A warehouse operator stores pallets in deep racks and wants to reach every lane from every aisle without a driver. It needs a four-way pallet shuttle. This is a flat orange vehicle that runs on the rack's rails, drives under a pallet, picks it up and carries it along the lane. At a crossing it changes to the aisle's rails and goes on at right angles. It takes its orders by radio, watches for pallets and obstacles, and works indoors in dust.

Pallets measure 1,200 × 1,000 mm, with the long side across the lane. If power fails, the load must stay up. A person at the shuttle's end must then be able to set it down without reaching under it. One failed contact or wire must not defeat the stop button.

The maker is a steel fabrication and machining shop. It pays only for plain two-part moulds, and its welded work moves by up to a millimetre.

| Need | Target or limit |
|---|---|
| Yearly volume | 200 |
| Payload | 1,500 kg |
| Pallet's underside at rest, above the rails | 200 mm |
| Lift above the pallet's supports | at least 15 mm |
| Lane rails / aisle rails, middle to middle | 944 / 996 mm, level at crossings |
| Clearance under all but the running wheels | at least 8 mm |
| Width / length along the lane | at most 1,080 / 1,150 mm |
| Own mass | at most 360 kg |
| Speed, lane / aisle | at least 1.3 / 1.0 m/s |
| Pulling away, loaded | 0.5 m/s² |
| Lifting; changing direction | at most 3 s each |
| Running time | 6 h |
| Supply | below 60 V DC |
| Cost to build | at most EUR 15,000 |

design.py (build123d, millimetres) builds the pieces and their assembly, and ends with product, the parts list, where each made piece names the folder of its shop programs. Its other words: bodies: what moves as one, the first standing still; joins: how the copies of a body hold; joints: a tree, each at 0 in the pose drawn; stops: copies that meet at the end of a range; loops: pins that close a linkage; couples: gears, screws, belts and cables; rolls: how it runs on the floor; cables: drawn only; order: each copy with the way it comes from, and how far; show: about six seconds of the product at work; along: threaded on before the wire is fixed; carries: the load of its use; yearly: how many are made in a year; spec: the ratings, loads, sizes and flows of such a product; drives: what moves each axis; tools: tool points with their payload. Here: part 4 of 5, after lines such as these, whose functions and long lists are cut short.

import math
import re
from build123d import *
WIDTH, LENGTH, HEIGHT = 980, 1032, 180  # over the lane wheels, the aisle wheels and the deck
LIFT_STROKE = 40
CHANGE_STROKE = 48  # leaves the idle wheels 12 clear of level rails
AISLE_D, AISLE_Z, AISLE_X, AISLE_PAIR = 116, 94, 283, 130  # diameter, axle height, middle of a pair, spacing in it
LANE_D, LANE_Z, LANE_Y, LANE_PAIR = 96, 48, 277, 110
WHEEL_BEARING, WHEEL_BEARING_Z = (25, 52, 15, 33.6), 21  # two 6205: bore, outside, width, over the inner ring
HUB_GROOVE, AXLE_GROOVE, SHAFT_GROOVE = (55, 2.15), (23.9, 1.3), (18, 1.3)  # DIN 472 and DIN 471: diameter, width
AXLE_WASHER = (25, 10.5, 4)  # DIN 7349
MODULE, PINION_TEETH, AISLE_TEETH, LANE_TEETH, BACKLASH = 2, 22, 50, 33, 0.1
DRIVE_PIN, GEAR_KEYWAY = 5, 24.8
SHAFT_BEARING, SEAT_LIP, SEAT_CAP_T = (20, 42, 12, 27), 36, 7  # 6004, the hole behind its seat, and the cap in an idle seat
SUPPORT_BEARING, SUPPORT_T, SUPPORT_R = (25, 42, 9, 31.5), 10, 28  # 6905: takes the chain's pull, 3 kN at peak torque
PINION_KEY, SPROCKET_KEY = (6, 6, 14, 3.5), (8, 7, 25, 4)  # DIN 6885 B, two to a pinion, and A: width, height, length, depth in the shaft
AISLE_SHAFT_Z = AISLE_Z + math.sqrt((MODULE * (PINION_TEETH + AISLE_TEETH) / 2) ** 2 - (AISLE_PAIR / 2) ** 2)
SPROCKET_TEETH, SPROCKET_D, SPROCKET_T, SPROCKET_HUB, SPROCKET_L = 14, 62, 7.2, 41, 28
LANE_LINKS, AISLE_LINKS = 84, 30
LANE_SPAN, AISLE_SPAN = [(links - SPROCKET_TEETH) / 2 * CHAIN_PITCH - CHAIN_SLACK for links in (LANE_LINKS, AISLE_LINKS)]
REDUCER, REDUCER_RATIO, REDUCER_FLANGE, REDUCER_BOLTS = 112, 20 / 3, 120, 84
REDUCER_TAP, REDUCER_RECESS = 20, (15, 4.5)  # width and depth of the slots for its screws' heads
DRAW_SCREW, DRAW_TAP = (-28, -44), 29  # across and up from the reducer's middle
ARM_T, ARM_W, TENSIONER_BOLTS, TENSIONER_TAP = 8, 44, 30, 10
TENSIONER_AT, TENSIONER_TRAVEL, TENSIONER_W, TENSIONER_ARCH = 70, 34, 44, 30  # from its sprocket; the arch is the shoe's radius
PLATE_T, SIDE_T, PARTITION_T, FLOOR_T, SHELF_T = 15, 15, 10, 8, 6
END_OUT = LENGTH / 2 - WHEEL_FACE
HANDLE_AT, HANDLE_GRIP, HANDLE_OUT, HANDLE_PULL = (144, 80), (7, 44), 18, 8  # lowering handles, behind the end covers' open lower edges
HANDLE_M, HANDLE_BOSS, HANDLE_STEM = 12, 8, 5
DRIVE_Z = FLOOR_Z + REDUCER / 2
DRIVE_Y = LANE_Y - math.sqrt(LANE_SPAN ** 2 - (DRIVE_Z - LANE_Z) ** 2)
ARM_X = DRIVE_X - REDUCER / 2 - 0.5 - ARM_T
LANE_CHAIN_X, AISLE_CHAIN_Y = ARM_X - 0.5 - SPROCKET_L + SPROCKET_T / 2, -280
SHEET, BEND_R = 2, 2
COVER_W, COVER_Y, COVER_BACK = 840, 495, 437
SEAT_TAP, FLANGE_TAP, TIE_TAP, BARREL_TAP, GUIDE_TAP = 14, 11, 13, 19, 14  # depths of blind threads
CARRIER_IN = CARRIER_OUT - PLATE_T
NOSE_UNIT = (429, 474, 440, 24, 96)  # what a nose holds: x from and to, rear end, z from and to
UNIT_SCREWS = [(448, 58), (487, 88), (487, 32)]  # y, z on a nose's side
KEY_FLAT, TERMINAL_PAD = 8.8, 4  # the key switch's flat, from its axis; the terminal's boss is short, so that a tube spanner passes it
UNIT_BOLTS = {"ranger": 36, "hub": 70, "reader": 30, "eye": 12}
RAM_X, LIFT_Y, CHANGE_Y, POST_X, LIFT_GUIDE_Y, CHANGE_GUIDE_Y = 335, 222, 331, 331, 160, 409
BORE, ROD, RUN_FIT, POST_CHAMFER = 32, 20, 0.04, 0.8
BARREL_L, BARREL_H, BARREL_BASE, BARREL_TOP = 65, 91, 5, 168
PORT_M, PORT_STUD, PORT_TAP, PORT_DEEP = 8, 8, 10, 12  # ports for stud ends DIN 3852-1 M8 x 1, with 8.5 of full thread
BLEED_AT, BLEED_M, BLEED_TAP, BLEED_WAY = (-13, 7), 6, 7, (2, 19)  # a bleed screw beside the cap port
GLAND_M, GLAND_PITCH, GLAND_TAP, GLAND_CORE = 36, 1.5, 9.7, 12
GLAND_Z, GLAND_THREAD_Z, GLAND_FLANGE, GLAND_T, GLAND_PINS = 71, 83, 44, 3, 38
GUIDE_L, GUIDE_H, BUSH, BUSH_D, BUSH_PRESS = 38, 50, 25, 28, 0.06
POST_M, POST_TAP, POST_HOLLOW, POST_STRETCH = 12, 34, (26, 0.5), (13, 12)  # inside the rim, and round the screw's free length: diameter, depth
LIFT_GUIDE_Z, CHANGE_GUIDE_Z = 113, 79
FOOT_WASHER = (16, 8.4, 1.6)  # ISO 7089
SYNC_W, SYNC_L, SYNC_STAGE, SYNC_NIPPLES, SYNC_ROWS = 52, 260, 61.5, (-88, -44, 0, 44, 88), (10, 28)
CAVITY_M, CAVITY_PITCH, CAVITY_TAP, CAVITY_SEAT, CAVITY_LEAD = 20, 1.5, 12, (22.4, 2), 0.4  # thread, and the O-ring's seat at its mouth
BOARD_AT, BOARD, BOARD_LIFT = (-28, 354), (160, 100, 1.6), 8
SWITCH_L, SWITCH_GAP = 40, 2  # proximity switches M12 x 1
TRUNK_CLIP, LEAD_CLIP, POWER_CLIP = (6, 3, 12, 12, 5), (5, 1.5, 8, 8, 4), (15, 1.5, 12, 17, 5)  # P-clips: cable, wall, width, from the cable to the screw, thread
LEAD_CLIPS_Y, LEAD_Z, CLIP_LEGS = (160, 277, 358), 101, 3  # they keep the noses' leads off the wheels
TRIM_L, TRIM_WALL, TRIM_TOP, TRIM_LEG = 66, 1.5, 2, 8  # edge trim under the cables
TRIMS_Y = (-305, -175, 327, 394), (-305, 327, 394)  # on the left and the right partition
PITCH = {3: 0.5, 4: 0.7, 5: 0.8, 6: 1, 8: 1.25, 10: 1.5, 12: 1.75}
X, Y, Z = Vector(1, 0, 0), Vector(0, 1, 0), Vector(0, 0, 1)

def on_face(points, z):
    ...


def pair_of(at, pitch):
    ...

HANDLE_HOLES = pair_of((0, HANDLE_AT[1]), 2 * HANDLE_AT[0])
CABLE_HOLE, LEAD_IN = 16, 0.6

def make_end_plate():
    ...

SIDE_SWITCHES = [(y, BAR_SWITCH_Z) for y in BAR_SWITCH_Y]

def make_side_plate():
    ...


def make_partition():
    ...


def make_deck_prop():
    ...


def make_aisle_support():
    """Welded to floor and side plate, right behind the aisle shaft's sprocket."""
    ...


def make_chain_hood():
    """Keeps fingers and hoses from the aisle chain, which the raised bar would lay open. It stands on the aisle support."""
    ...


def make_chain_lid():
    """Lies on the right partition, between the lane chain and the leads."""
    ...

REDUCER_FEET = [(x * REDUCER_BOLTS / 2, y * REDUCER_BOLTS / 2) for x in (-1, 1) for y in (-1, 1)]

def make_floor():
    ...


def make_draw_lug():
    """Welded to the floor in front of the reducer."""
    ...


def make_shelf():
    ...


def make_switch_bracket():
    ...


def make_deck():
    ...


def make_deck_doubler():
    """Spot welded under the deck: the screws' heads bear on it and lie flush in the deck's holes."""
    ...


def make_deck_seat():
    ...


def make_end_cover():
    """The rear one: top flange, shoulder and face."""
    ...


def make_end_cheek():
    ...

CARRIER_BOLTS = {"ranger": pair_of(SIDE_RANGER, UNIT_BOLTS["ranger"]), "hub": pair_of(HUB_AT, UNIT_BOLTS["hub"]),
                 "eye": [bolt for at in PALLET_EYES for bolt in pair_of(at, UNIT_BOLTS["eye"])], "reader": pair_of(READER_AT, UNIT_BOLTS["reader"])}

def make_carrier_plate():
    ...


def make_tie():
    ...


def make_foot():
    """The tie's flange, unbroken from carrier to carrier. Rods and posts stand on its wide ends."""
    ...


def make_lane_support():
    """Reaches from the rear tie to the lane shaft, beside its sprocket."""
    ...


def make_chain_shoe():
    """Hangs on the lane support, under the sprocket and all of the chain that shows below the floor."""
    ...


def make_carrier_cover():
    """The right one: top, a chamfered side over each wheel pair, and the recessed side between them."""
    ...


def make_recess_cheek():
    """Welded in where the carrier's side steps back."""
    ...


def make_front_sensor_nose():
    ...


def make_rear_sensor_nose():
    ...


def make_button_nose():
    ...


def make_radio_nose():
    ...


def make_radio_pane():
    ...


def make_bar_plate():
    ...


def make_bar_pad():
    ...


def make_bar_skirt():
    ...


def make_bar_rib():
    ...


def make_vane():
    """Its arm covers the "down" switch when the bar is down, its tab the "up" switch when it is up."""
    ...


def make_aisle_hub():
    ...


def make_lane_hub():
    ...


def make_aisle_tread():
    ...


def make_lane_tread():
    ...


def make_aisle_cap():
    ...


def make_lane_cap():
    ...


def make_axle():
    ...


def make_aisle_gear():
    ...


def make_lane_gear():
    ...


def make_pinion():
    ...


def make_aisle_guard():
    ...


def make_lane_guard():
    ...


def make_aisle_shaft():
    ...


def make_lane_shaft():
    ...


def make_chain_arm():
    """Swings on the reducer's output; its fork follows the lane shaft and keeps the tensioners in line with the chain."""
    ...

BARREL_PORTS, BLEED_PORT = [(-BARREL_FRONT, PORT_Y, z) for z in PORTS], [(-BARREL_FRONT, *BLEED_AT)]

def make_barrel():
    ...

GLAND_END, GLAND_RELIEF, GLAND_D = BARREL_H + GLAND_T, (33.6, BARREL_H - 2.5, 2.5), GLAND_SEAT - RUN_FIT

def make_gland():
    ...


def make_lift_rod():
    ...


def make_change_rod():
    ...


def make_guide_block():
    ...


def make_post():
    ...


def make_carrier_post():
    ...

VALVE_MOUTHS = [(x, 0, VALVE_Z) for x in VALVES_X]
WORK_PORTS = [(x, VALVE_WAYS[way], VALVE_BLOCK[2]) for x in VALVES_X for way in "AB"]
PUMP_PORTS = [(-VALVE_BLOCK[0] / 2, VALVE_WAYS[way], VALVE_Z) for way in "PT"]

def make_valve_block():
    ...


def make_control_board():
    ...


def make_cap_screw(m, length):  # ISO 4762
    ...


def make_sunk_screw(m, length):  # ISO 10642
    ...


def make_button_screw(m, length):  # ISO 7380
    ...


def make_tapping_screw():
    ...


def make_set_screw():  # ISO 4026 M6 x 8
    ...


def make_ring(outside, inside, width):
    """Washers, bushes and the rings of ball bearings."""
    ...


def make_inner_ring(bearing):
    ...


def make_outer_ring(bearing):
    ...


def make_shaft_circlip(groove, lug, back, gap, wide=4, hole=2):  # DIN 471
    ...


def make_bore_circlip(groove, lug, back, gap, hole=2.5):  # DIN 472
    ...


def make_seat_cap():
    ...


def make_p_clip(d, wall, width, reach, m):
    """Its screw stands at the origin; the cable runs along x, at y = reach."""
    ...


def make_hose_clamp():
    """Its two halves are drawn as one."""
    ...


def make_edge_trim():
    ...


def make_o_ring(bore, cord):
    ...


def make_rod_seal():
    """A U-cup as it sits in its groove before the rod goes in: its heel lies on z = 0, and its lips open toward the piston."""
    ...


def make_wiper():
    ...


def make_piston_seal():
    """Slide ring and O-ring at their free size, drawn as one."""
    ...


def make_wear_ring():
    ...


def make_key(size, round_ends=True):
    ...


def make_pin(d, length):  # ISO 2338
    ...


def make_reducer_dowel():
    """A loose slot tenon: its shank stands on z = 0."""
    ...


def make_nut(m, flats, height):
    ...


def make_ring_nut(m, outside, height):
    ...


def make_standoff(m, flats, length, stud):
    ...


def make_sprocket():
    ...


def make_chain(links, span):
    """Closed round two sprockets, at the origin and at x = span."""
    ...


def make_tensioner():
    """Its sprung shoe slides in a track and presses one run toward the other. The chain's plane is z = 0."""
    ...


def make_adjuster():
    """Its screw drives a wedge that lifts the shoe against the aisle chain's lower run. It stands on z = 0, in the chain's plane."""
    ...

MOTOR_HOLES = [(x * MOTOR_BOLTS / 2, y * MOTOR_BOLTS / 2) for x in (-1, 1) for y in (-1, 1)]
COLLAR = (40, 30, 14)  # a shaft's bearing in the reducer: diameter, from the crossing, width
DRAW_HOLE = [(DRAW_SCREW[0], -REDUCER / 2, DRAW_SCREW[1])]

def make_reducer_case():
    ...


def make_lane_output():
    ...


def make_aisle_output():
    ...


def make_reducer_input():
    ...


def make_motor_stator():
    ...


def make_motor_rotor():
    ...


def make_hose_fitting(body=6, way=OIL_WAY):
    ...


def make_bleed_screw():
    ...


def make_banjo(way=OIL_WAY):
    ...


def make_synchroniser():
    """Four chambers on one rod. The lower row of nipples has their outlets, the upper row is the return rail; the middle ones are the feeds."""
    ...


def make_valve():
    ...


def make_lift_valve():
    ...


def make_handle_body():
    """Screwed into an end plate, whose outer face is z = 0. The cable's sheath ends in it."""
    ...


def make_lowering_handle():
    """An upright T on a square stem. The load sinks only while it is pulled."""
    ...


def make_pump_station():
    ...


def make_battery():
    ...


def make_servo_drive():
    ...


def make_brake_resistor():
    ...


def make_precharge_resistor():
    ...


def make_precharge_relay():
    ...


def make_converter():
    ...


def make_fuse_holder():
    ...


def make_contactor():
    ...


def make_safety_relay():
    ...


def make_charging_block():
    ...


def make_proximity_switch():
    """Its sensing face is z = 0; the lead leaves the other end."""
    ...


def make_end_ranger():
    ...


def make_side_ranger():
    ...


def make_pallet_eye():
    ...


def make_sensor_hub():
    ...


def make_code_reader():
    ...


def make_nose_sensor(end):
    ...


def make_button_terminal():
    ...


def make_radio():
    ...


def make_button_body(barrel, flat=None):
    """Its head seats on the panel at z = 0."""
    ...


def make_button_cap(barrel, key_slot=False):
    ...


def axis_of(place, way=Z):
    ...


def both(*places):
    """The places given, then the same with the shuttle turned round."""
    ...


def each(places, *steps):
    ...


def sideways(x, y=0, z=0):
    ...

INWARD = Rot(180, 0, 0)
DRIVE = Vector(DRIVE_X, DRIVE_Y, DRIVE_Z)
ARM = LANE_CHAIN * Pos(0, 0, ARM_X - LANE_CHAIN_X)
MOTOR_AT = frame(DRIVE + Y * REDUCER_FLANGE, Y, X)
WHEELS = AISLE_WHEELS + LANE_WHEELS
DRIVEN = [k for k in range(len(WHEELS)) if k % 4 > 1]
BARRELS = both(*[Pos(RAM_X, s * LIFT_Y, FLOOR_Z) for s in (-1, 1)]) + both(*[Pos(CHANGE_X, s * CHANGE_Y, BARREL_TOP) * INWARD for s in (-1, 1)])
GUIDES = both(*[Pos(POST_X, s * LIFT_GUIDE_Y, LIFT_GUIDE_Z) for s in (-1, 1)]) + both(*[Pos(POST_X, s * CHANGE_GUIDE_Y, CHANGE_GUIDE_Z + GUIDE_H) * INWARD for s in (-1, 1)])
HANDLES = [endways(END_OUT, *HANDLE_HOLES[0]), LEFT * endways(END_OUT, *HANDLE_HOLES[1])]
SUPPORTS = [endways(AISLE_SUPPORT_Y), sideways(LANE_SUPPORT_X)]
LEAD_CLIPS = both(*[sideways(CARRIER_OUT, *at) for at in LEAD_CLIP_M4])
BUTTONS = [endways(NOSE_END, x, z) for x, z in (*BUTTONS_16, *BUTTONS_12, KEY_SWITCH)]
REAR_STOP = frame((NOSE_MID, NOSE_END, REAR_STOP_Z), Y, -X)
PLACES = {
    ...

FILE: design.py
    "Lead clip": LEAD_CLIPS, "Lead clip screw": each(LEAD_CLIPS, Pos(0, 0, CLIP_LEGS)),
    "Sensor screw": both(*[sideways(CARRIER_IN, *at) * INWARD for unit in ("ranger", "hub", "eye") for at in CARRIER_BOLTS[unit]]) + [sideways(CARRIER_IN, *at) * INWARD for at in CARRIER_BOLTS["reader"]],
}


def placed(name, piece):
    return [place * piece for place in PLACES[name]]


if __name__ == "__main__":
    assembly = Compound(children=[
        *placed("End plate", make_end_plate()),  # End plate
        *placed("Side plate", make_side_plate()),  # Side plate
        *placed("Partition", make_partition()),  # Partition
        *placed("Floor", make_floor()),  # Floor
        *placed("Shelf", make_shelf()),  # Shelf
        *placed("Draw lug", make_draw_lug()),  # Draw lug
        *placed("Draw screw", make_cap_screw(8, 70)),  # Draw screw
        *placed("Aisle support", make_aisle_support()),  # Aisle support
        *placed("Lane support", make_lane_support()),  # Lane support
        *placed("Support bearing inner", make_inner_ring(SUPPORT_BEARING)),  # Support bearing inner
        *placed("Support bearing outer", make_outer_ring(SUPPORT_BEARING)),  # Support bearing outer
        *placed("Deck prop", make_deck_prop()),  # Deck prop
        *placed("Edge trim", make_edge_trim()),  # Edge trim
        *placed("Hose clamp", make_hose_clamp()),  # Hose clamp
        *placed("Clamp screw", make_button_screw(4, 25)),  # Clamp screw
        *placed("Power clip", make_p_clip(*POWER_CLIP)),  # Power clip
        *placed("Power clip screw", make_cap_screw(5, 12)),  # Power clip screw
        *placed("Deck", make_deck()),  # Deck
        *placed("Deck doubler", make_deck_doubler()),  # Deck doubler
        *placed("Deck seat", make_deck_seat()),  # Deck seat
        *placed("Seat screw", make_sunk_screw(6, 20)),  # Seat screw
        *placed("Deck screw", make_button_screw(4, 10)),  # Deck screw
        *placed("End cover", make_end_cover()),  # End cover
        *placed("End cheek", make_end_cheek()),  # End cheek
        *placed("Cover standoff", make_standoff(4, 7, COVER_Y - SHEET - END_OUT, 8)),  # Cover standoff
        *placed("Face screw", make_button_screw(4, 8)),  # Face screw
        *placed("Flange screw", make_button_screw(5, 10)),  # Flange screw
        *placed("Foot", make_foot()),  # Foot
        *placed("Tie", make_tie()),  # Tie
        *placed("Carrier plate", make_carrier_plate()),  # Carrier plate
        *placed("Carrier cover", make_carrier_cover()),  # Carrier cover
        *placed("Recess cheek", make_recess_cheek()),  # Recess cheek
        *placed("Carrier screw", make_button_screw(6, 12)),  # Carrier screw
        *placed("Button nose", make_button_nose()),  # Button nose
        *placed("Radio nose", make_radio_nose()),  # Radio nose
        *placed("Rear sensor nose", make_rear_sensor_nose()),  # Rear sensor nose
        *placed("Front sensor nose", make_front_sensor_nose()),  # Front sensor nose
        *placed("Nose screw", make_tapping_screw()),  # Nose screw
        *placed("Stay screw", make_button_screw(4, 12)),  # Stay screw
        *placed("Button terminal", make_button_terminal()),  # Button terminal
        *placed("Radio", make_radio()),  # Radio
        *placed("Rear nose sensor", make_nose_sensor(-1)),  # Rear nose sensor
        *placed("Front nose sensor", make_nose_sensor(1)),  # Front nose sensor
        *placed("Long nose screw", make_button_screw(3, 16)),  # Long nose screw
        *placed("Short nose screw", make_button_screw(3, 12)),  # Short nose screw
        *placed("Radio pane", make_radio_pane()),  # Radio pane
        *placed("Pane screw", make_tapping_screw()),  # Pane screw
        *placed("Start button body", make_button_body(16)),  # Start button body
        *placed("Start button", make_button_cap(16)),  # Start button
        *placed("Stop button body", make_button_body(16)),  # Stop button body
        *placed("Stop button", make_button_cap(16)),  # Stop button
        *placed("Mode button body", make_button_body(12)),  # Mode button body
        *placed("Mode button", make_button_cap(12)),  # Mode button
        *placed("Key switch body", make_button_body(19, KEY_FLAT)),  # Key switch body
        *placed("Key switch barrel", make_button_cap(19, key_slot=True)),  # Key switch barrel
        *placed("Button nut", make_nut(16, 18, 3)),  # Button nut
        *placed("Mode button nut", make_nut(12, 14, 3)),  # Mode button nut
        *placed("Key switch nut", make_ring_nut(19, 23, 3)),  # Key switch nut
        *placed("Bar plate", make_bar_plate()),  # Bar plate
        *placed("Bar pad", make_bar_pad()),  # Bar pad
        *placed("Bar skirt", make_bar_skirt()),  # Bar skirt
        *placed("Bar rib", make_bar_rib()),  # Bar rib
        *placed("Vane", make_vane()),  # Vane
        *placed("Vane screw", make_button_screw(4, 10)),  # Vane screw
        *placed("Aisle hub", make_aisle_hub()),  # Aisle hub
        *placed("Lane hub", make_lane_hub()),  # Lane hub
        *placed("Aisle tread", make_aisle_tread()),  # Aisle tread
        *placed("Lane tread", make_lane_tread()),  # Lane tread
        *placed("Aisle cap", make_aisle_cap()),  # Aisle cap
        *placed("Lane cap", make_lane_cap()),  # Lane cap
        *placed("Wheel cap screw", make_sunk_screw(3, 8)),  # Wheel cap screw
        *placed("Axle", make_axle()),  # Axle
        *placed("Axle washer", make_ring(*AXLE_WASHER)),  # Axle washer
        *placed("Axle screw", make_cap_screw(10, 25)),  # Axle screw

        *placed("Wheel bearing inner", make_inner_ring(WHEEL_BEARING)),  # Wheel bearing inner
        *placed("Wheel bearing outer", make_outer_ring(WHEEL_BEARING)),  # Wheel bearing outer
        *placed("Hub circlip", make_bore_circlip(HUB_GROOVE[0], 6.7, 4.7, 7.6)),  # Hub circlip
        *placed("Axle circlip", make_shaft_circlip(AXLE_GROOVE[0], 4.4, 3, 4.2)),  # Axle circlip
        *placed("Aisle gear", make_aisle_gear()),  # Aisle gear
        *placed("Lane gear", make_lane_gear()),  # Lane gear
        *placed("Drive pin", make_pin(DRIVE_PIN, 8)),  # Drive pin
        *placed("Aisle shaft", make_aisle_shaft()),  # Aisle shaft
        *placed("Lane shaft", make_lane_shaft()),  # Lane shaft
        *placed("Pinion", make_pinion()),  # Pinion
        *placed("Pinion key", make_key(PINION_KEY, round_ends=False)),  # Pinion key
        *placed("Pinion circlip", make_shaft_circlip(SHAFT_GROOVE[0], 3.9, 2.5, 3.6)),  # Pinion circlip
        *placed("Shaft bearing inner", make_inner_ring(SHAFT_BEARING)),  # Shaft bearing inner
        *placed("Shaft bearing outer", make_outer_ring(SHAFT_BEARING)),  # Shaft bearing outer
        *placed("Seat cap", make_seat_cap()),  # Seat cap
        *placed("Aisle guard", make_aisle_guard()),  # Aisle guard
        *placed("Lane guard", make_lane_guard()),  # Lane guard
        *placed("Aisle guard screw", make_cap_screw(4, 10)),  # Aisle guard screw
        *placed("Lane guard screw", make_cap_screw(4, 10)),  # Lane guard screw
        *placed("Chain hood", make_chain_hood()),  # Chain hood
        *placed("Hood screw", make_button_screw(4, 8)),  # Hood screw
        *placed("Chain lid", make_chain_lid()),  # Chain lid
        *placed("Chain shoe", make_chain_shoe()),  # Chain shoe
        *placed("Shoe screw", make_button_screw(5, 10)),  # Shoe screw
        *placed("Sprocket", make_sprocket()),  # Sprocket
        *placed("Sprocket key", make_key(SPROCKET_KEY)),  # Sprocket key
        *placed("Set screw", make_set_screw()),  # Set screw
        *placed("Aisle chain", make_chain(AISLE_LINKS, AISLE_SPAN)),  # Aisle chain
        *placed("Lane chain", make_chain(LANE_LINKS, LANE_SPAN)),  # Lane chain
        *placed("Chain arm", make_chain_arm()),  # Chain arm
        *placed("Tensioner", make_tensioner()),  # Tensioner
        *placed("Tensioner screw", make_sunk_screw(5, 16)),  # Tensioner screw
        *placed("Chain adjuster", make_adjuster()),  # Chain adjuster
        *placed("Adjuster screw", make_cap_screw(5, 10)),  # Adjuster screw
        *placed("Reducer case", make_reducer_case()),  # Reducer case
        *placed("Reducer input", make_reducer_input()),  # Reducer input
        *placed("Aisle output", make_aisle_output()),  # Aisle output
        *placed("Lane output", make_lane_output()),  # Lane output
        *placed("Reducer dowel", make_reducer_dowel()),  # Reducer dowel
        *placed("Reducer screw", make_button_screw(8, 20)),  # Reducer screw
        *placed("Motor stator", make_motor_stator()),  # Motor stator
        *placed("Motor rotor", make_motor_rotor()),  # Motor rotor
        *placed("Motor screw", make_cap_screw(8, 25)),  # Motor screw
        *placed("Barrel", make_barrel()),  # Barrel
        *placed("Gland", make_gland()),  # Gland
        *placed("Lift rod", make_lift_rod()),  # Lift rod
        *placed("Change rod", make_change_rod()),  # Change rod
        *placed("Piston seal", make_piston_seal()),  # Piston seal
        *placed("Wear ring", make_wear_ring()),  # Wear ring
        *placed("Gland seal", make_o_ring(29, 2)),  # Gland seal
        *placed("Rod seal", make_rod_seal()),  # Rod seal
        *placed("Wiper", make_wiper()),  # Wiper
        *placed("Bleed screw", make_bleed_screw()),  # Bleed screw
        *placed("Barrel screw", make_sunk_screw(8, 30)),  # Barrel screw
        *placed("Rod screw", make_button_screw(8, 16)),  # Rod screw
        *placed("Foot washer", make_ring(*FOOT_WASHER)),  # Foot washer
        *placed("Guide block", make_guide_block()),  # Guide block
        *placed("Guide bush", make_ring(BUSH_D + BUSH_PRESS, BUSH, GUIDE_H / 2)),  # Guide bush
        *placed("Guide screw", make_sunk_screw(6, 25)),  # Guide screw
        *placed("Post", make_post()),  # Post
        *placed("Post screw", make_button_screw(8, 16)),  # Post screw
        *placed("Carrier post", make_carrier_post()),  # Carrier post
        *placed("Carrier post screw", make_sunk_screw(POST_M, 40)),  # Carrier post screw
        *placed("Throttle banjo", make_banjo(way=1)),  # Throttle banjo
        *placed("Throttle fitting", make_hose_fitting(way=1)),  # Throttle fitting
        *placed("Hose fitting", make_hose_fitting()),  # Hose fitting
        *placed("Lowering valve", make_hose_fitting(14)),  # Lowering valve
        *placed("Banjo", make_banjo()),  # Banjo
        *placed("Synchroniser", make_synchroniser()),  # Synchroniser
        *placed("Synchroniser screw", make_sunk_screw(6, 25)),  # Synchroniser screw
        *placed("Valve block", make_valve_block()),  # Valve block
        *placed("Valve", make_valve()),  # Valve
        *placed("Lift valve", make_lift_valve()),  # Lift valve
        *placed("Lowering handle body", make_handle_body()),  # Lowering handle body
        *placed("Lowering handle", make_lowering_handle()),  # Lowering handle
        *placed("Handle nut", make_nut(HANDLE_M, 18, 6)),  # Handle nut
        *placed("Valve block screw", make_cap_screw(6, 55)),  # Valve block screw
        *placed("Pump station", make_pump_station()),  # Pump station
        *placed("Battery", make_battery()),  # Battery
        *placed("Servo drive", make_servo_drive()),  # Servo drive
        *placed("Brake resistor", make_brake_resistor()),  # Brake resistor
        *placed("Precharge resistor", make_precharge_resistor()),  # Precharge resistor
        *placed("Precharge relay", make_precharge_relay()),  # Precharge relay
        *placed("Converter", make_converter()),  # Converter
        *placed("Fuse holder", make_fuse_holder()),  # Fuse holder
        *placed("Contactor", make_contactor()),  # Contactor
        *placed("Charging block", make_charging_block()),  # Charging block
        *placed("Safety relay", make_safety_relay()),  # Safety relay
        *placed("Unit screw", make_cap_screw(5, 10)),  # Unit screw
        *placed("Control board", make_control_board()),  # Control board
        *placed("Board standoff", make_standoff(3, 5.5, BOARD_LIFT, 6)),  # Board standoff
        *placed("Board screw", make_button_screw(3, 6)),  # Board screw
        *placed("Switch bracket", make_switch_bracket()),  # Switch bracket
        *placed("Bracket screw", make_cap_screw(5, 8)),  # Bracket screw
        *placed("Proximity switch", make_proximity_switch()),  # Proximity switch
        *placed("Switch nut", make_nut(12, 18, 6)),  # Switch nut
        *placed("End ranger", make_end_ranger()),  # End ranger
        *placed("End ranger screw", make_cap_screw(4, 20)),  # End ranger screw
        *placed("Side ranger", make_side_ranger()),  # Side ranger
        *placed("Pallet eye", make_pallet_eye()),  # Pallet eye
        *placed("Sensor hub", make_sensor_hub()),  # Sensor hub
        *placed("Code reader", make_code_reader()),  # Code reader
        *placed("Grommet", make_ring(CABLE_HOLE + 0.4, 8, PLATE_T)),  # Grommet
        *placed("Trunk clip", make_p_clip(*TRUNK_CLIP)),  # Trunk clip
        *placed("Trunk clip screw", make_cap_screw(5, 10)),  # Trunk clip screw
        *placed("Lead clip", make_p_clip(*LEAD_CLIP)),  # Lead clip
        *placed("Lead clip screw", make_button_screw(4, 10)),  # Lead clip screw
        *placed("Sensor screw", make_cap_screw(4, 20)),  # Sensor screw
    ])


# The product

ORANGE, BLACK, BAR_BLACK, CAP_GREY, TREAD_RED = "#fa5a22 paint", "#1c1c1e paint", "#34201e paint", "#474a48 paint", "#a3222a plastic"
FRAME_STEEL, SHEET_STEEL = "structural steel S355", "steel DC01"


def made(name, material, finish, *threads):
    return {name: {"folder": name.lower().replace(" ", "_"), "material": material, "finish": finish, "threads": sum(threads, [])}}


def bought(name, what, material, finish, grams, *threads):
    return {name: {"bought": what, "material": material, "finish": finish, "grams": grams, "threads": sum(threads, [])}}


def standard(what, finish, *names):
    return {name: {"bought": what, "finish": finish} for name in names}


def threads(points, way, m, depth, pitch=None, male=False):
    return [{"male": male, "d": m, "pitch": pitch or PITCH[m], "from": list(Vector(point)), "to": list(Vector(point) + way * depth)} for point in points]


def back_threads(unit):
    return threads(on_face(pair_of((0, 0), UNIT_BOLTS[unit]), 0), Z, 4, 7)


def side_threads(end, screws, pad=0):
    return threads([(NOSE_UNIT[1] + pad, end * y, z) for y, z in screws], -X, 3, 8 + pad)


def button(name, cap, what, barrel, colour):
    return {**bought(f"{name} body", what, "stainless steel 304", "stainless steel", barrel, threads(ORIGIN, -Z, barrel, 15, 1, True)), **bought(cap, what, "stainless steel 304", colour, round(barrel ** 2 / 110, 1))}


ORIGIN = [(0, 0, 0)]
REDUCER_NAME = "two-output bevel planetary reducer 112, i = 6.67, 100 N m, with lip seals"
MOTOR_NAME = "servo motor 48 V 1.5 kW, 4.8 N m, 3000 rpm, flange 110, with 17-bit encoder and 24 V spring brake with release screw"
SUPPORT_NAME = "deep groove ball bearing 6905-2RS, 25 x 42 x 9"
VALVE_NAME = "4/3 cartridge solenoid valve M20 x 1.5, leak-free seats for load holding, 210 bar, two coils 24 V 16 W, with NBR seals"
VALVE_THREAD = threads([(0, 0, -CAVITY_SEAT[1])], -Z, CAVITY_M, CAVITY_TAP - 2 - CAVITY_SEAT[1], CAVITY_PITCH, True)
HANDLE_NAME = f"emergency lowering pull control with T-handle and Bowden cable, M12 x 1, {HANDLE_PULL} mm, 40 N, spring return"
ZINC, DARK, SEAL_PU = "zinc steel", "blackened steel", "polyurethane rubber AU, 93 Shore A"

pieces = {
    **made("End plate", FRAME_STEEL, BLACK, threads(on_face(HANDLE_HOLES, 0), Z, HANDLE_M, PLATE_T, 1)),
    **made("Side plate", FRAME_STEEL, BLACK, threads(on_face(SIDE_SWITCHES, 0), Z, 12, SIDE_T, 1)),
    **made("Partition", FRAME_STEEL, BLACK), **made("Floor", FRAME_STEEL, BLACK), **made("Shelf", FRAME_STEEL, BLACK),
    **made("Foot", FRAME_STEEL, BLACK), **made("Tie", FRAME_STEEL, BLACK), **made("Carrier plate", FRAME_STEEL, BLACK),
    **made("Aisle support", FRAME_STEEL, BLACK), **made("Lane support", FRAME_STEEL, BLACK), **made("Draw lug", FRAME_STEEL, BLACK),
    **made("Deck prop", FRAME_STEEL, BLACK), **made("Aisle guard", "ABS", "black plastic"), **made("Lane guard", "ABS", "black plastic"),
    **made("Deck", SHEET_STEEL, ORANGE), **made("Deck doubler", SHEET_STEEL, ORANGE), **made("Deck seat", FRAME_STEEL, ZINC),
    **made("End cover", SHEET_STEEL, ORANGE), **made("End cheek", SHEET_STEEL, ORANGE),
    **made("Carrier cover", SHEET_STEEL, ORANGE), **made("Recess cheek", SHEET_STEEL, ORANGE),
    **made("Button nose", "PA12", ORANGE), **made("Radio nose", "PA12", ORANGE),
    **made("Rear sensor nose", "PA12", ORANGE), **made("Front sensor nose", "PA12", ORANGE), **made("Radio pane", "ABS", "#2a2626 plastic"),
    **made("Bar plate", FRAME_STEEL, BAR_BLACK), **made("Bar skirt", FRAME_STEEL, BAR_BLACK), **made("Bar rib", FRAME_STEEL, BAR_BLACK),
    **made("Bar pad", "rubber NBR", "#4b4345 rubber"), **made("Vane", FRAME_STEEL, DARK), **made("Switch bracket", SHEET_STEEL, ZINC),
    **made("Chain hood", SHEET_STEEL, ZINC), **made("Chain lid", SHEET_STEEL, ZINC), **made("Chain shoe", SHEET_STEEL, ZINC),
    **made("Aisle hub", "steel C45", "steel"), **made("Lane hub", "steel C45", "steel"),
    **made("Aisle tread", "TPU", TREAD_RED), **made("Lane tread", "TPU", TREAD_RED),
    **made("Aisle cap", SHEET_STEEL, CAP_GREY), **made("Lane cap", SHEET_STEEL, CAP_GREY), **made("Axle", "alloy steel 42CrMo4", DARK),
    **made("Aisle gear", "case-hardening steel 16MnCr5", DARK), **made("Lane gear", "case-hardening steel 16MnCr5", DARK),
    **made("Pinion", "case-hardening steel 16MnCr5", DARK),
    **made("Aisle shaft", "steel C45", DARK), **made("Lane shaft", "steel C45", DARK), **made("Chain arm", "acetal (POM)", "white plastic"),
    **made("Barrel", "steel C45", DARK, threads([(0, 0, BARREL_H)], -Z, GLAND_M, GLAND_TAP, GLAND_PITCH), threads(BARREL_PORTS, X, PORT_M, PORT_TAP, 1)),
    **made("Gland", "phosphor bronze", "bronze", threads([(0, 0, GLAND_THREAD_Z)], Z, GLAND_M, GLAND_RELIEF[1] - GLAND_THREAD_Z, GLAND_PITCH, True)),
    **made("Lift rod", "alloy steel 42CrMo4", "chrome"), **made("Change rod", "alloy steel 42CrMo4", "chrome"),
    **made("Guide block", "steel C45", DARK), **made("Post", "steel C45", "steel"), **made("Carrier post", "steel C45", "steel"),
    **made("Valve block", "aluminium 6061-T6", "aluminium", threads(VALVE_MOUTHS, Y, CAVITY_M, CAVITY_TAP, CAVITY_PITCH), threads(PUMP_PORTS, X, PORT_M, PORT_TAP, 1), threads(WORK_PORTS, -Z, PORT_M, PORT_TAP, 1)),
    **made("Control board", "FR4", "green"),
    **standard("ISO10642 M3x8", DARK, "Wheel cap screw"), **standard("ISO10642 M5x16", ZINC, "Tensioner screw"),
    **standard("ISO10642 M6x20", DARK, "Seat screw"), **standard("ISO10642 M6x25", DARK, "Guide screw", "Synchroniser screw"),
    **standard("ISO7380 M8x16", DARK, "Rod screw", "Post screw"), **standard("ISO10642 M8x30", DARK, "Barrel screw"),
    **standard("ISO7380 M8x20", ZINC, "Reducer screw"), **standard("ISO4762 M8x70", ZINC, "Draw screw"), **standard("ISO10642 M12x40", DARK, "Carrier post screw"),
    **standard("ISO7089 M8", ZINC, "Foot washer"), **standard("ISO4762 M4x10", DARK, "Aisle guard screw", "Lane guard screw"),
    **standard("ISO7380 M3x6", ZINC, "Board screw"), **standard("ISO7380 M3x12", DARK, "Short nose screw"), **standard("ISO7380 M3x16", DARK, "Long nose screw"),
    **standard("ISO7380 M4x8", DARK, "Face screw", "Hood screw"), **standard("ISO7380 M4x12", DARK, "Stay screw"), **standard("ISO7380 M4x10", DARK, "Deck screw", "Vane screw", "Lead clip screw"),
    **standard("ISO7380 M4x25", ZINC, "Clamp screw"), **standard("ISO7380 M5x10", DARK, "Flange screw", "Shoe screw"), **standard("ISO7380 M6x12", DARK, "Carrier screw"),
    **standard("ISO4762 M4x20", DARK, "End ranger screw", "Sensor screw"), **standard("ISO4762 M5x8", ZINC, "Bracket screw"),
    **standard("ISO4762 M5x10", ZINC, "Unit screw", "Trunk clip screw", "Adjuster screw"), **standard("ISO4762 M5x12", ZINC, "Power clip screw"), **standard("ISO4762 M6x55", ZINC, "Valve block screw"),
    **standard("ISO4762 M8x25", ZINC, "Motor screw"), **standard("ISO4762 M10x25", DARK, "Axle screw"), **standard("ISO4026 M6x8", DARK, "Set screw"),
    **standard("TAPPING 2.9x9.5", DARK, "Nose screw"), **standard("TAPPING 2.9x9.5", ZINC, "Pane screw"),
    **standard("ISO4035 M12x1", "nickel", "Switch nut", "Handle nut"), **standard("ISO2338 5x8", "steel", "Drive pin"),
    **standard("BEARING 6205", "steel", "Wheel bearing inner", "Wheel bearing outer"), **standard("BEARING 6004", "steel", "Shaft bearing inner", "Shaft bearing outer"),
    "Gland seal": {"bought": "ORING 29x2", "material": "rubber NBR", "finish": "black rubber"},
    **bought("Piston seal", "hydraulic piston seal 32 x 24.5 x 3.2, polyurethane slide ring on an NBR O-ring, double-acting, 250 bar", SEAL_PU, "blue plastic", 1.2),
    **bought("Rod seal", "hydraulic rod seal 20 x 26 x 5, polyurethane u-cup, 400 bar", SEAL_PU, "blue plastic", 1.1),
    **bought("Wiper", "press-in rod wiper 20 x 26 x 4, polyurethane lip", SEAL_PU, "blue plastic", 0.8),
    **bought("Wear ring", "split piston wear ring 32 x 29 x 4, glass-filled acetal", "acetal (POM)", "black plastic", 0.9),
    **bought("Support bearing inner", SUPPORT_NAME, "steel", "steel", 18), **bought("Support bearing outer", SUPPORT_NAME, "steel", "steel", 24),
    **bought("Grommet", "split rubber cable bush for a 16 mm hole, 8 x 15", "rubber NBR", "black rubber", 3),
    **bought("Edge trim", f"push-on edge trim clip for 10 mm plate, {TRIM_L} long", "PVC", "black plastic", 4.6),
    **bought("Hose clamp", "two-piece clamp for four 6 mm hoses, 50 x 16 x 16", "PP", "green plastic", 9),
    **bought("Power clip", "nylon P-clip 15 mm, 12 wide, M5", "PA6", "black plastic", 1.7),
    **bought("Trunk clip", "nylon P-clip 6 mm, 12 wide, M5", "PA6", "black plastic", 1.7), **bought("Lead clip", "nylon P-clip 5 mm, 8 wide, M4", "PA6", "black plastic", 0.5),
    **bought("Axle washer", "heavy washer DIN 7349 M10, 10.5 x 25 x 4", "steel", ZINC, 12.7),
    **bought("Hub circlip", "bore circlip DIN 472 52 x 2, groove 55 x 2.15", "spring steel", DARK, 8),
    **bought("Axle circlip", "shaft circlip DIN 471 25 x 1.2, groove 23.9 x 1.3", "spring steel", DARK, 2),
    **bought("Pinion circlip", "shaft circlip DIN 471 19 x 1.2, groove 18 x 1.3", "spring steel", DARK, 1.2),
    **bought("Seat cap", "sealing cap 42 x 7, a steel cup skinned with NBR, 0.3 over its bore", "rubber NBR", "black rubber", 5),
    **bought("Pinion key", "parallel key DIN6885 B 6 x 6 x 14, steel C45", "steel C45", "steel", 3.9),
    **bought("Sprocket key", "parallel key DIN6885 A 8 x 7 x 25, steel C45", "steel C45", "steel", 10),
    **bought("Reducer dowel", "loose slot tenon for fixtures, hardened: shank 10 x 12, head 12 x 20", "steel C45", "steel", 21),
    **bought("Guide bush", "wrapped composite bush 25 x 28 x 25", "mild steel strip with sintered bronze and PTFE lining", "bronze", 24),
    **bought("Cover standoff", "brass spacer M4 x 35, with 8 mm stud", "brass", "brass", 12,
             threads(ORIGIN, -Z, 4, 8, male=True), threads([(0, 0, COVER_Y - SHEET - END_OUT)], -Z, 4, 8)),
    **bought("Board standoff", "brass board spacer M3 x 8, with 6 mm stud", "brass", "brass", 1.8,
             threads(ORIGIN, -Z, 3, 6, male=True), threads([(0, 0, BOARD_LIFT)], -Z, 3, 6)),
    **bought("Sprocket", "sprocket 08B-1, 14 teeth, bore 25, keyway 8", "steel C45", "steel", 236, threads([(0, SPROCKET_HUB / 2, SPROCKET_L / 2)], -Y, 6, 8)),
    **bought("Aisle chain", f"roller chain 08B-1, simplex, {AISLE_LINKS} pitches", "steel", "grey steel", 267),
    **bought("Lane chain", f"roller chain 08B-1, simplex, {LANE_LINKS} pitches", "steel", "grey steel", 747),
    **bought("Tensioner", f"sprung tensioner for 08B-1, with an arched shoe, {TENSIONER_TRAVEL} mm travel, 30 to 60 N", "HDPE", "green plastic", 70, threads(on_face(pair_of((0, 0), TENSIONER_BOLTS), ARM_X - LANE_CHAIN_X), -Z, 5, TENSIONER_TAP)),
    **bought("Chain adjuster", "screw-set tensioner for 08B-1, with a wedge and a shoe, 12 mm travel", "HDPE", "green plastic", 40),
    **bought("Reducer case", REDUCER_NAME, "cast iron", "#3c5a82 paint", 8200, threads(on_face(REDUCER_FEET, -REDUCER / 2), Z, 8, REDUCER_TAP),
             threads(DRAW_HOLE, Y, 8, DRAW_TAP), threads([(x, REDUCER_FLANGE, z) for x, z in MOTOR_HOLES], -Y, 8, 16)),
    **bought("Reducer input", REDUCER_NAME, "steel", "steel", 600), **bought("Aisle output", REDUCER_NAME, "steel", "steel", 600), **bought("Lane output", REDUCER_NAME, "steel", "steel", 420),
    **bought("Motor stator", MOTOR_NAME, "aluminium", "black paint", 6000), **bought("Motor rotor", MOTOR_NAME, "steel", "steel", 1900),
    **bought("Pump station", "hydraulic power pack 48 V 0.8 kW, 3.8 l/min, relief valve 100 bar, 0.9 l tank, oil ISO VG 15", "steel", "#8a8f94 paint", 8500),
    **bought("Synchroniser", "four-chamber hydraulic synchroniser 4 x 45 cm3, 160 bar, each outlet with a 110 bar relief valve and an end-of-stroke refill valve, with return rail",
             "steel", "#3c5a82 paint", 4300, threads([(SYNC_W / 2, s * SYNC_STAGE, SYNC_W / 2) for s in (-1, 1)], -X, 6, GUIDE_TAP)),
    **bought("Valve", f"{VALVE_NAME} and manual override", "steel", DARK, 620, VALVE_THREAD),
    **bought("Lift valve", f"{VALVE_NAME} and a sprung override for two pull cables", "steel", DARK, 660, VALVE_THREAD),
    **bought("Lowering handle body", HANDLE_NAME, "steel", ZINC, 16, threads([(0, 0, -PLATE_T)], Z, HANDLE_M, PLATE_T + HANDLE_BOSS, 1, True)),
    **bought("Lowering handle", HANDLE_NAME, "steel", "red paint", 22),
    **bought("Throttle banjo", "banjo hose fitting M8 x 1 with 1 mm orifice for DN3 hose, 400 bar, with sealing rings", "steel", ZINC, 17, threads(ORIGIN, -Z, PORT_M, PORT_STUD, 1, True)),
    **bought("Throttle fitting", "straight hose fitting M8 x 1 with 1 mm orifice for DN3 hose, 400 bar, with sealing ring", "steel", ZINC, 11, threads(ORIGIN, -Z, PORT_M, PORT_STUD, 1, True)),
    **bought("Bleed screw", "bleed screw M6 with cone seat, 400 bar", "steel", ZINC, 3, threads(ORIGIN, -Z, BLEED_M, BLEED_TAP - 1.5, male=True)),
    **bought("Hose fitting", "straight hose fitting M8 x 1 for DN3 hose, 400 bar, with sealing ring", "steel", ZINC, 11, threads(ORIGIN, -Z, PORT_M, PORT_STUD, 1, True)),
    **bought("Lowering valve", "hose fitting M8 x 1 with one-way flow limiter, 6 l/min, 400 bar", "steel", ZINC, 18, threads(ORIGIN, -Z, PORT_M, PORT_STUD, 1, True)),
    **bought("Banjo", "banjo hose fitting M8 x 1 for DN3 hose, 400 bar, with sealing rings", "steel", ZINC, 17, threads(ORIGIN, -Z, PORT_M, PORT_STUD, 1, True)),
    **bought("Battery", "LiFePO4 battery pack 51.2 V 32 Ah, 150 A peak, with BMS protection, thermistors, enable input and CAN", "steel", "#2f62a8 paint", 18000),
    **bought("Servo drive", "servo drive 48 V, 40 A, 120 A peak, CANopen, safe torque off, brake output, braking chopper", "aluminium", "aluminium", 900),
    **bought("Brake resistor", "braking resistor 0.8 ohm, aluminium housed, 4 kJ a stop", "aluminium", "aluminium", 110),
    **bought("Precharge resistor", "pre-charge resistor 22 ohm 25 W, aluminium housed, 250 W for five seconds", "aluminium", "aluminium", 35),
    **bought("Precharge relay", "DC relay 60 V 10 A, one NO contact, coil 24 V 1 W", "PA6", "black plastic", 40),
    **bought("Converter", "DC-DC converter 48 V to 24 V 150 W", "aluminium", "aluminium", 300),
    **bought("Fuse holder", "fuse holder 58 V with fuses 80 A, 5 A and 0.63 A slow", "PA6", "black plastic", 110),
    **bought("Contactor", "DC contactor 48 V 100 A, coil 24 V 4 W, with mirror contact", "PA6", "black plastic", 300),
    **bought("Safety relay", "safety relay 24 V 2 W, two channels with cross-fault detection, three positively guided NO contacts of 6 A, with reset input", "PA6", "yellow plastic", 110),
    **bought("Charging block", "charging contact block, two copper pads, 60 V 30 A", "PA6", "black plastic", 120),
    **bought("Proximity switch", "inductive proximity sensor M12 x 1, flush, 4 mm, PNP, NO and NC outputs, 24 V", "brass", "nickel", 25, threads(ORIGIN, -Z, 12, SWITCH_L, 1, True)),
    **bought("End ranger", "laser range sensor 24 V 1 W, 8 m, CAN, slanted face", "ABS", "#3a3236 plastic", 70, back_threads("ranger")),
    **bought("Side ranger", "laser range sensor 24 V 1 W, 8 m, CAN", "ABS", "#241e1e plastic", 80, back_threads("ranger")),
    **bought("Pallet eye", "photoelectric sensor 24 V, diffuse, 300 mm", "ABS", "black plastic", 15, back_threads("eye")),
    **bought("Sensor hub", "CAN sensor hub 24 V, six M8 sockets, with the key circuit passed through one and both stop channels through two in a row", "PA6", "black plastic", 140, back_threads("hub")),
    **bought("Code reader", "rail code reader 24 V 2 W", "aluminium", "black paint", 120, back_threads("reader")),
    **bought("Rear nose sensor", "obstacle and pallet sensor 24 V 2 W with signal lamps, left-hand", "ABS", "#2a1a18 plastic", 160, side_threads(-1, UNIT_SCREWS)),
    **bought("Front nose sensor", "obstacle and pallet sensor 24 V 2 W with signal lamps, right-hand", "ABS", "#2a1a18 plastic", 160, side_threads(1, UNIT_SCREWS)),
    **bought("Radio", "Wi-Fi to CAN client 24 V 2 W, 2.4 and 5.8 GHz, inner antenna, with both stop channels passed through", "ABS", "black plastic", 60, side_threads(1, UNIT_SCREWS[:1])),
    **bought("Button terminal", "terminal block 24 V 3 A, twelve ways", "PA6", "grey plastic", 40, side_threads(-1, UNIT_SCREWS[:1], TERMINAL_PAD)),
    **button("Start button", "Start button", "start button 16 mm, momentary, green, 3 A", 16, "#18c08a plastic"),
    **button("Stop button", "Stop button", "panel stop button 16 mm, latching, two NC contacts, 3 A", 16, "#e8233f plastic"),
    **button("Mode button", "Mode button", "stainless jog button 12 mm, momentary, 2 A", 12, "stainless steel"),
    **button("Key switch", "Key switch barrel", "panel key switch 19 mm with flat, two positions, 3 A", 19, "stainless steel"),
    **bought("Button nut", "panel nut M16 x 1", "brass", "nickel", 2.4, threads(ORIGIN, Z, 16, 3, 1)),
    **bought("Mode button nut", "panel nut M12 x 1", "brass", "nickel", 1.4, threads(ORIGIN, Z, 12, 3, 1)),
    **bought("Key switch nut", "slotted ring nut M19 x 1, 23 across", "brass", "nickel", 3.2, threads(ORIGIN, Z, 19, 3, 1)),
}
pieces["Wear ring"]["flexible"] = True


def every(*names):
    return [f"{name}-{k + 1}" for name in names for k in range(len(PLACES[name]))]


def share(name, k, of):
    """The copies of a piece that belong to the k-th of so many like groups."""
    count = len(PLACES[name]) // of
    return every(name)[k * count:(k + 1) * count]


def place_of(copy):
    name, _, number = copy.rpartition("-")
    return PLACES[name][int(number) - 1]


HUBS, TREADS, CAPS = every("Aisle hub", "Lane hub"), every("Aisle tread", "Lane tread"), every("Aisle cap", "Lane cap")
GEARS, PINS = dict(zip(DRIVEN, every("Aisle gear", "Lane gear"))), dict(zip(DRIVEN, every("Drive pin")))
ROD_COPIES, SHAFTS = every("Lift rod", "Change rod"), every("Aisle shaft", "Lane shaft")
WHEEL_NAMES = [f"{kind} wheel {k + 1}" for kind in ("aisle", "lane") for k in range(8)]
WHEEL_NAMES[DRIVEN[0]], WHEEL_NAMES[DRIVEN[4]] = "aisle travel", "lane travel"  # one motor turns both sets
SHAFT_NAMES, BAR_NAMES = ("aisle shaft", "lane shaft"), ("right bar", "left bar")
BUTTON_NAMES = ("start button", "stop button", "upper mode button", "lower mode button", "key")
HANDLE_NAMES = ("front lowering handle", "rear lowering handle")
AXLE_PARTS = ("Axle", "Axle washer", "Axle screw", "Wheel bearing inner", "Axle circlip")
SIXTEEN = range(len(WHEELS))


def sprocket_set(k):
    return [f"Sprocket-{k + 1}", f"Sprocket key-{k + 1}", f"Set screw-{k + 1}"]


def bushes(k):
    """Those of a guide, the deeper one first."""
    return every("Guide bush")[k::len(GUIDES)][::-1]


moving = {
    **{WHEEL_NAMES[k]: [HUBS[k], TREADS[k], CAPS[k], *([GEARS[k], PINS[k]] if k in DRIVEN else []),
                        *[copy for name in ("Wheel cap screw", "Wheel bearing outer", "Hub circlip") for copy in share(name, k, 16)]] for k in SIXTEEN},
    **{SHAFT_NAMES[k]: [SHAFTS[k], *sprocket_set(k), *[copy for name in ("Pinion", "Pinion key", "Pinion circlip", "Shaft bearing inner", "Support bearing inner") for copy in share(name, k, 2)]] for k in (0, 1)},
    "aisle output": ["Aisle output-1", *sprocket_set(2)],
    "lane output": ["Lane output-1", *sprocket_set(3)],
    "rotor": every("Motor rotor", "Reducer input"),
    "chain arm": every("Chain arm", "Tensioner", "Tensioner screw", "Lane chain"),
    **{BAR_NAMES[k]: [copy for name in ("Bar plate", "Bar pad", "Bar skirt", "Bar rib", "Vane", "Vane screw", "Lift rod", "Post", "Post screw") for copy in share(name, k, 2)]
       + [copy for name in ("Piston seal", "Wear ring", "Rod screw") for copy in share(name, k, 4)] for k in (0, 1)},
    **{name: [cap] for name, cap in zip(BUTTON_NAMES, ["Start button-1", "Stop button-1", *every("Mode button", "Key switch barrel")])},
    "rear stop button": ["Stop button-2"],
    **{name: [handle] for name, handle in zip(HANDLE_NAMES, every("Lowering handle"))},
}
carriers = every("Foot", "Tie", "Carrier plate", "Carrier cover", "Recess cheek", "Carrier screw", "Button nose", "Radio nose", "Rear sensor nose", "Front sensor nose",
                 "Nose screw", "Button terminal", "Radio", "Rear nose sensor", "Front nose sensor", "Long nose screw", "Short nose screw", "Radio pane", "Pane screw",
                 "Start button body", "Stop button body", "Mode button body", "Key switch body", "Button nut", "Mode button nut",
                 "Key switch nut", "Change rod", "Carrier post", "Carrier post screw", "Side ranger", "Pallet eye", "Sensor hub", "Code reader", "Sensor screw",
                 "Stay screw", "Lane support", "Chain shoe", "Shoe screw", "Lane guard", "Lane guard screw", "Foot washer", "Lead clip", "Lead clip screw")
carriers += [copy for name in (*AXLE_PARTS, "Shaft bearing outer", "Support bearing outer", "Grommet", "Seat cap", "Piston seal", "Wear ring", "Rod screw") for copy in share(name, 1, 2)]
taken = set(carriers).union(*moving.values())
bodies = {"carriers": carriers, "body": [copy for copy in every(*PLACES) if copy not in taken], **moving}

joins = [
    *[[plate, end, "weld"] for plate in every("Side plate", "Partition") for end in every("End plate")],
    *[["Floor-1", plate, "weld"] for plate in every("Side plate", "Partition")],
    *[[piece, "Floor-1", "weld"] for piece in every("Deck prop", "Aisle support", "Draw lug")], ["Aisle support-1", "Side plate-1", "weld"],
    ["Lane support-1", "Tie-2", "weld"],
    *[["Shelf-1", plate, "weld"] for plate in every("Partition")],
    *[[foot, tie, "weld"] for foot, tie in zip(every("Foot"), every("Tie"))],
    *[[piece, plate, "weld"] for piece in every("Foot", "Tie") for plate in every("Carrier plate")],
    *[[f"{name}-{k}", f"Bar plate-{k}", how] for name, how in (("Bar skirt", "weld"), ("Bar rib", "weld"), ("Bar pad", "glue")) for k in (1, 2)],  # a pad peels off for the rod screws
    *[[cheek, f"{cover}-{k + 1}", "weld"] for name, cover in (("End cheek", "End cover"), ("Recess cheek", "Carrier cover")) for k in (0, 1) for cheek in share(name, k, 2)],
    *[[doubler, "Deck-1", "weld"] for doubler in every("Deck doubler")],
    *[[TREADS[k], HUBS[k], "overmould"] for k in SIXTEEN],
    *[[bearing, HUBS[k], "press"] for k in SIXTEEN for bearing in share("Wheel bearing outer", k, 16)],
    *[[parts[k], HUBS[k], "press"] for parts in (GEARS, PINS) for k in DRIVEN],
    *[[piece, SHAFTS[k], "press"] for k in (0, 1) for name in ("Shaft bearing inner", "Pinion") for piece in share(name, k, 2)],
    *[[dowel, "Reducer case-1", "press"] for dowel in every("Reducer dowel")],
    *[[wiper, gland, "press"] for wiper, gland in zip(every("Wiper"), every("Gland"))],
    *[[bearing, support, "press"] for bearing, support in zip(every("Support bearing outer"), every("Aisle support", "Lane support"))],
    *[[bearing, shaft, "glue"] for bearing, shaft in zip(every("Support bearing inner"), SHAFTS)],  # retaining compound of medium strength
    *[[grommet, plate, "press"] for grommet, plate in zip(every("Grommet"), every("End plate", "Carrier plate"))],
    *[[trim, f"Partition-{k // len(TRIMS_Y[0]) + 1}", "clamp"] for k, trim in enumerate(every("Edge trim"))],
    *[[cap, plate, "press"] for cap, plate in zip(every("Seat cap"), ("End plate-2", "End plate-1", "Carrier plate-1", "Carrier plate-2"))],
    *[[bush, guide, "press"] for k, guide in enumerate(every("Guide block")) for bush in bushes(k)],
    *[[f"Hub circlip-{k + 1}", HUBS[k], "snap"] for k in SIXTEEN],
    *[[f"Axle circlip-{k + 1}", f"Axle-{k + 1}", "snap"] for k in SIXTEEN],
    *[[clip, SHAFTS[k], "snap"] for k in (0, 1) for clip in share("Pinion circlip", k, 2)],
]


def hinge(name, on, at, axis):
    return {"name": name, "type": "hinge", "on": on, "moves": name, "at": list(Vector(at)), "axis": list(axis)}


def slide(name, on, moves, at, axis, stroke):
    return {"name": name, "type": "slide", "on": on, "moves": moves, "at": list(Vector(at)), "axis": list(axis), "range": [0, stroke]}


ARM_SWING = math.degrees(math.atan2(DRIVE_Z - LANE_Z, LANE_Y - DRIVE_Y) - math.atan2(DRIVE_Z - LANE_Z - CHANGE_STROKE, LANE_Y - DRIVE_Y))
joints = [
    slide("direction change", "carriers", "body", (POST_X, -CHANGE_GUIDE_Y, CHANGE_GUIDE_Z + GUIDE_H / 4), -Z, CHANGE_STROKE),
    slide("right lift", "body", "right bar", (POST_X, -LIFT_GUIDE_Y, LIFT_GUIDE_Z + GUIDE_H / 2), Z, LIFT_STROKE),
    slide("left lift", "body", "left bar", (-POST_X, -LIFT_GUIDE_Y, LIFT_GUIDE_Z + GUIDE_H / 2), Z, LIFT_STROKE),
    *[hinge(WHEEL_NAMES[k], "body" if k < 8 else "carriers", (WHEELS[k] * Pos(0, 0, WHEEL_BEARING_Z + WHEEL_BEARING[2])).position, Y if k < 8 else X) for k in SIXTEEN],
    hinge("aisle shaft", "body", (AISLE_X, 0, AISLE_SHAFT_Z), Y), hinge("lane shaft", "carriers", (0, LANE_Y, LANE_Z), X),
    hinge("aisle output", "body", DRIVE - Y * COLLAR[1], Y), hinge("lane output", "body", DRIVE - X * COLLAR[1], X), hinge("rotor", "body", MOTOR_AT.position, Y),
    {**hinge("chain arm", "body", ARM.position + X * ARM_T / 2, X), "range": [0, ARM_SWING]},
    *[slide(name, "carriers", name, place.position, Y, 2.5) for name, place in zip(BUTTON_NAMES[:4], BUTTONS)],
    slide("rear stop button", "carriers", "rear stop button", REAR_STOP.position, -Y, 2.5),
    *[slide(name, "body", name, place.position, axis_of(place), HANDLE_PULL) for name, place in zip(HANDLE_NAMES, HANDLES)],
    {**hinge("key", "carriers", BUTTONS[4].position, Y), "range": [0, 90], "holds_by": ["Key switch barrel-1", "Key switch body-1"]},
]

AISLE_RATIO, LANE_RATIO = AISLE_TEETH / PINION_TEETH, LANE_TEETH / PINION_TEETH
couples = [
    {"follows": "lane shaft", "drive": "lane travel", "ratio": -LANE_RATIO, "between": ["Pinion-3", GEARS[DRIVEN[4]]]},
    *[{"follows": WHEEL_NAMES[k], "drive": "lane shaft", "ratio": -1 / LANE_RATIO, "between": [GEARS[k], f"Pinion-{k // 4 + 1}"]} for k in DRIVEN[5:]],
    {"follows": "lane output", "drive": "lane shaft", "between": ["Sprocket-2", "Sprocket-4"], "belt": "Lane chain-1"},
    {"follows": "aisle output", "drive": "lane output", "ratio": 1, "between": ["Aisle output-1", "Lane output-1"], "unit": True},
    {"follows": "rotor", "drive": "aisle output", "ratio": REDUCER_RATIO, "between": ["Reducer input-1", "Aisle output-1"], "unit": True},
    {"follows": "aisle shaft", "drive": "aisle output", "between": ["Sprocket-3", "Sprocket-1"], "belt": "Aisle chain-1"},
    *[{"follows": WHEEL_NAMES[k], "drive": "aisle shaft", "ratio": -1 / AISLE_RATIO, "between": [GEARS[k], f"Pinion-{k // 4 + 1}"]} for k in DRIVEN[:4]],
]

MOTOR_NM, MOTOR_PEAK, MOTOR_RPM, EFFICIENCY = 4.8, 14.3, 3000, 0.92
RELIEF_MPA, LINE_LOSS, PAYLOAD = 10, 3.4, 1500  # full load asks 5.6 MPa at the pistons; hoses, valve and orifices lose 3.4 at full speed
PISTON_AREA = math.pi * BORE ** 2 / 4


def wheel_drive(joint, ratio):
    ratio *= REDUCER_RATIO
    return {"joint": joint, "by": every("Motor stator", "Motor rotor"), "rated": round(MOTOR_NM * ratio * EFFICIENCY), "peak": round(MOTOR_PEAK * ratio * EFFICIENCY),
            "speed": round(MOTOR_RPM * 6 / ratio), "brake": True}


def ram_drive(joint, k, cylinders, speed):
    return {"joint": joint, "by": [f"Barrel-{k + 1}", ROD_COPIES[k]], "speed": speed, "brake": True,
            "rated": round(cylinders * PISTON_AREA * (RELIEF_MPA - LINE_LOSS)), "peak": round(cylinders * PISTON_AREA * RELIEF_MPA)}

def put(copies, way, travel=60):
    return {"put": copies, "from": list(way), "travel": travel}


def fit(copies, travel=40, way=Z):
    """Steps that bring copies in along their own axis, those of one direction together."""
    ways = {}
    for copy in copies:
        ways.setdefault(tuple(round(c, 6) for c in axis_of(place_of(copy), way)), []).append(copy)
    return [put(together, direction, travel) for direction, together in ways.items()]


def reached(copies, travel):
    """The same, for copies that are first let down into the body."""
    return [{"put": step["put"], "path": [list(Vector(step["from"]) * travel), [0, 0, 130]]} for step in fit(copies)]


def built(name, first, steps, way, travel):
    """A group that is built on the bench and then put in."""
    return [{"group": name, "steps": [{"put": first}, *steps]}, put([f"@{name}"], way, travel)]


def wheel_steps(k):
    out, own = axis_of(WHEELS[k]), lambda name: share(name, k, 16)
    steps = [{"put": [TREADS[k]], "in_place": "poured"}]  # formed round the hub in its mould
    if k in DRIVEN:
        steps += [*fit([PINS[k]], 20), put([GEARS[k]], -out, 20)]
    steps += [put(list(rings), out, 40) for rings in zip(own("Wheel bearing inner"), own("Wheel bearing outer"))]
    steps += [put(own("Hub circlip"), out, 10), put(own("Axle"), -out, 60), put(own("Axle circlip"), out, 10), put([CAPS[k]], out, 10), put(own("Wheel cap screw"), out, 12)]
    return built(f"wheel {k + 1}", [HUBS[k]], steps, out, 80)


def running_gear(k):
    """A cross shaft goes in through its plate, its sprocket and its support; then bearings, pinions, guards and the eight wheels."""
    own = lambda name: share(name, k, 2)
    sprocket, key, screw = sprocket_set(k)
    kind, side = ("Aisle", "Lane")[k], (-Y, -X)[k]
    steps = [put(own("Support bearing inner") + own("Support bearing outer"), axis_of(SUPPORTS[k]), 15), put([sprocket], Z, 150)]
    steps += [*built(SHAFT_NAMES[k], [SHAFTS[k]], fit([key], 10), side, LENGTH), *fit([screw], 15)]
    steps += [put(list(rings), axis_of(place_of(rings[0])), 35) for rings in zip(own("Shaft bearing inner"), own("Shaft bearing outer"))]
    steps += fit(own("Pinion key"), 10) + fit(own("Pinion"), 20) + fit(own("Pinion circlip") + own("Seat cap"), 20)
    steps += fit(every(f"{kind} guard"), 25) + fit(every(f"{kind} guard screw"), 30)
    steps += [step for wheel in range(8 * k, 8 * k + 8) for step in wheel_steps(wheel)]
    return steps + (fit(own("Axle washer"), 10) if k else [put(own("Axle washer"), -Z, 70)]) + fit(own("Axle screw"), 30)


def cylinder_steps(k):
    out, own = axis_of(BARRELS[k]), lambda name: share(name, k, 8)
    steps = built(f"piston {k + 1}", [ROD_COPIES[k]], [put(own("Wear ring"), -out, 20), put(own("Piston seal"), -out, 15)], out, 100)
    steps += built(f"gland {k + 1}", own("Gland"), [put(own("Gland seal"), -out, 10), put(own("Rod seal"), -out, 15), put(own("Wiper"), out, 10)], out, 100)
    steps += fit(own("Bleed screw"), 15) + fit(every("Banjo")[:4][k:k + 1] + every("Throttle banjo")[k:], 10)
    return built(f"cylinder {k + 1}", own("Barrel"), steps, Z, 170)


def nose_steps(k, nose, unit, steps):
    out = Y * (-1, 1, 1, -1)[k]
    screws = [f"Long nose screw-{k + 1}"] + (share("Short nose screw", k - 2, 2) if k > 1 else [])
    return built(f"nose {k + 1}", [nose], [*steps, put([unit], -out, 110), *fit(screws, 20)], out, 100)


def handle_steps(k):
    out, own = axis_of(HANDLES[k]), lambda name: share(name, k, 2)
    return built(HANDLE_NAMES[k], own("Lowering handle body") + own("Lowering handle"), [put(own("Handle nut"), -out, 25)], out, 20)


def bar_steps(k):
    own = lambda name: share(name, k, 2)
    steps = [put(own("Bar skirt") + own("Bar rib"), -Z), put(own("Vane"), -Z), *fit(own("Vane screw"), 15), put(own("Post"), -Z, 50), put(own("Post screw"), Z, 25)]
    return built(BAR_NAMES[k], own("Bar plate"), steps, Z, 120)
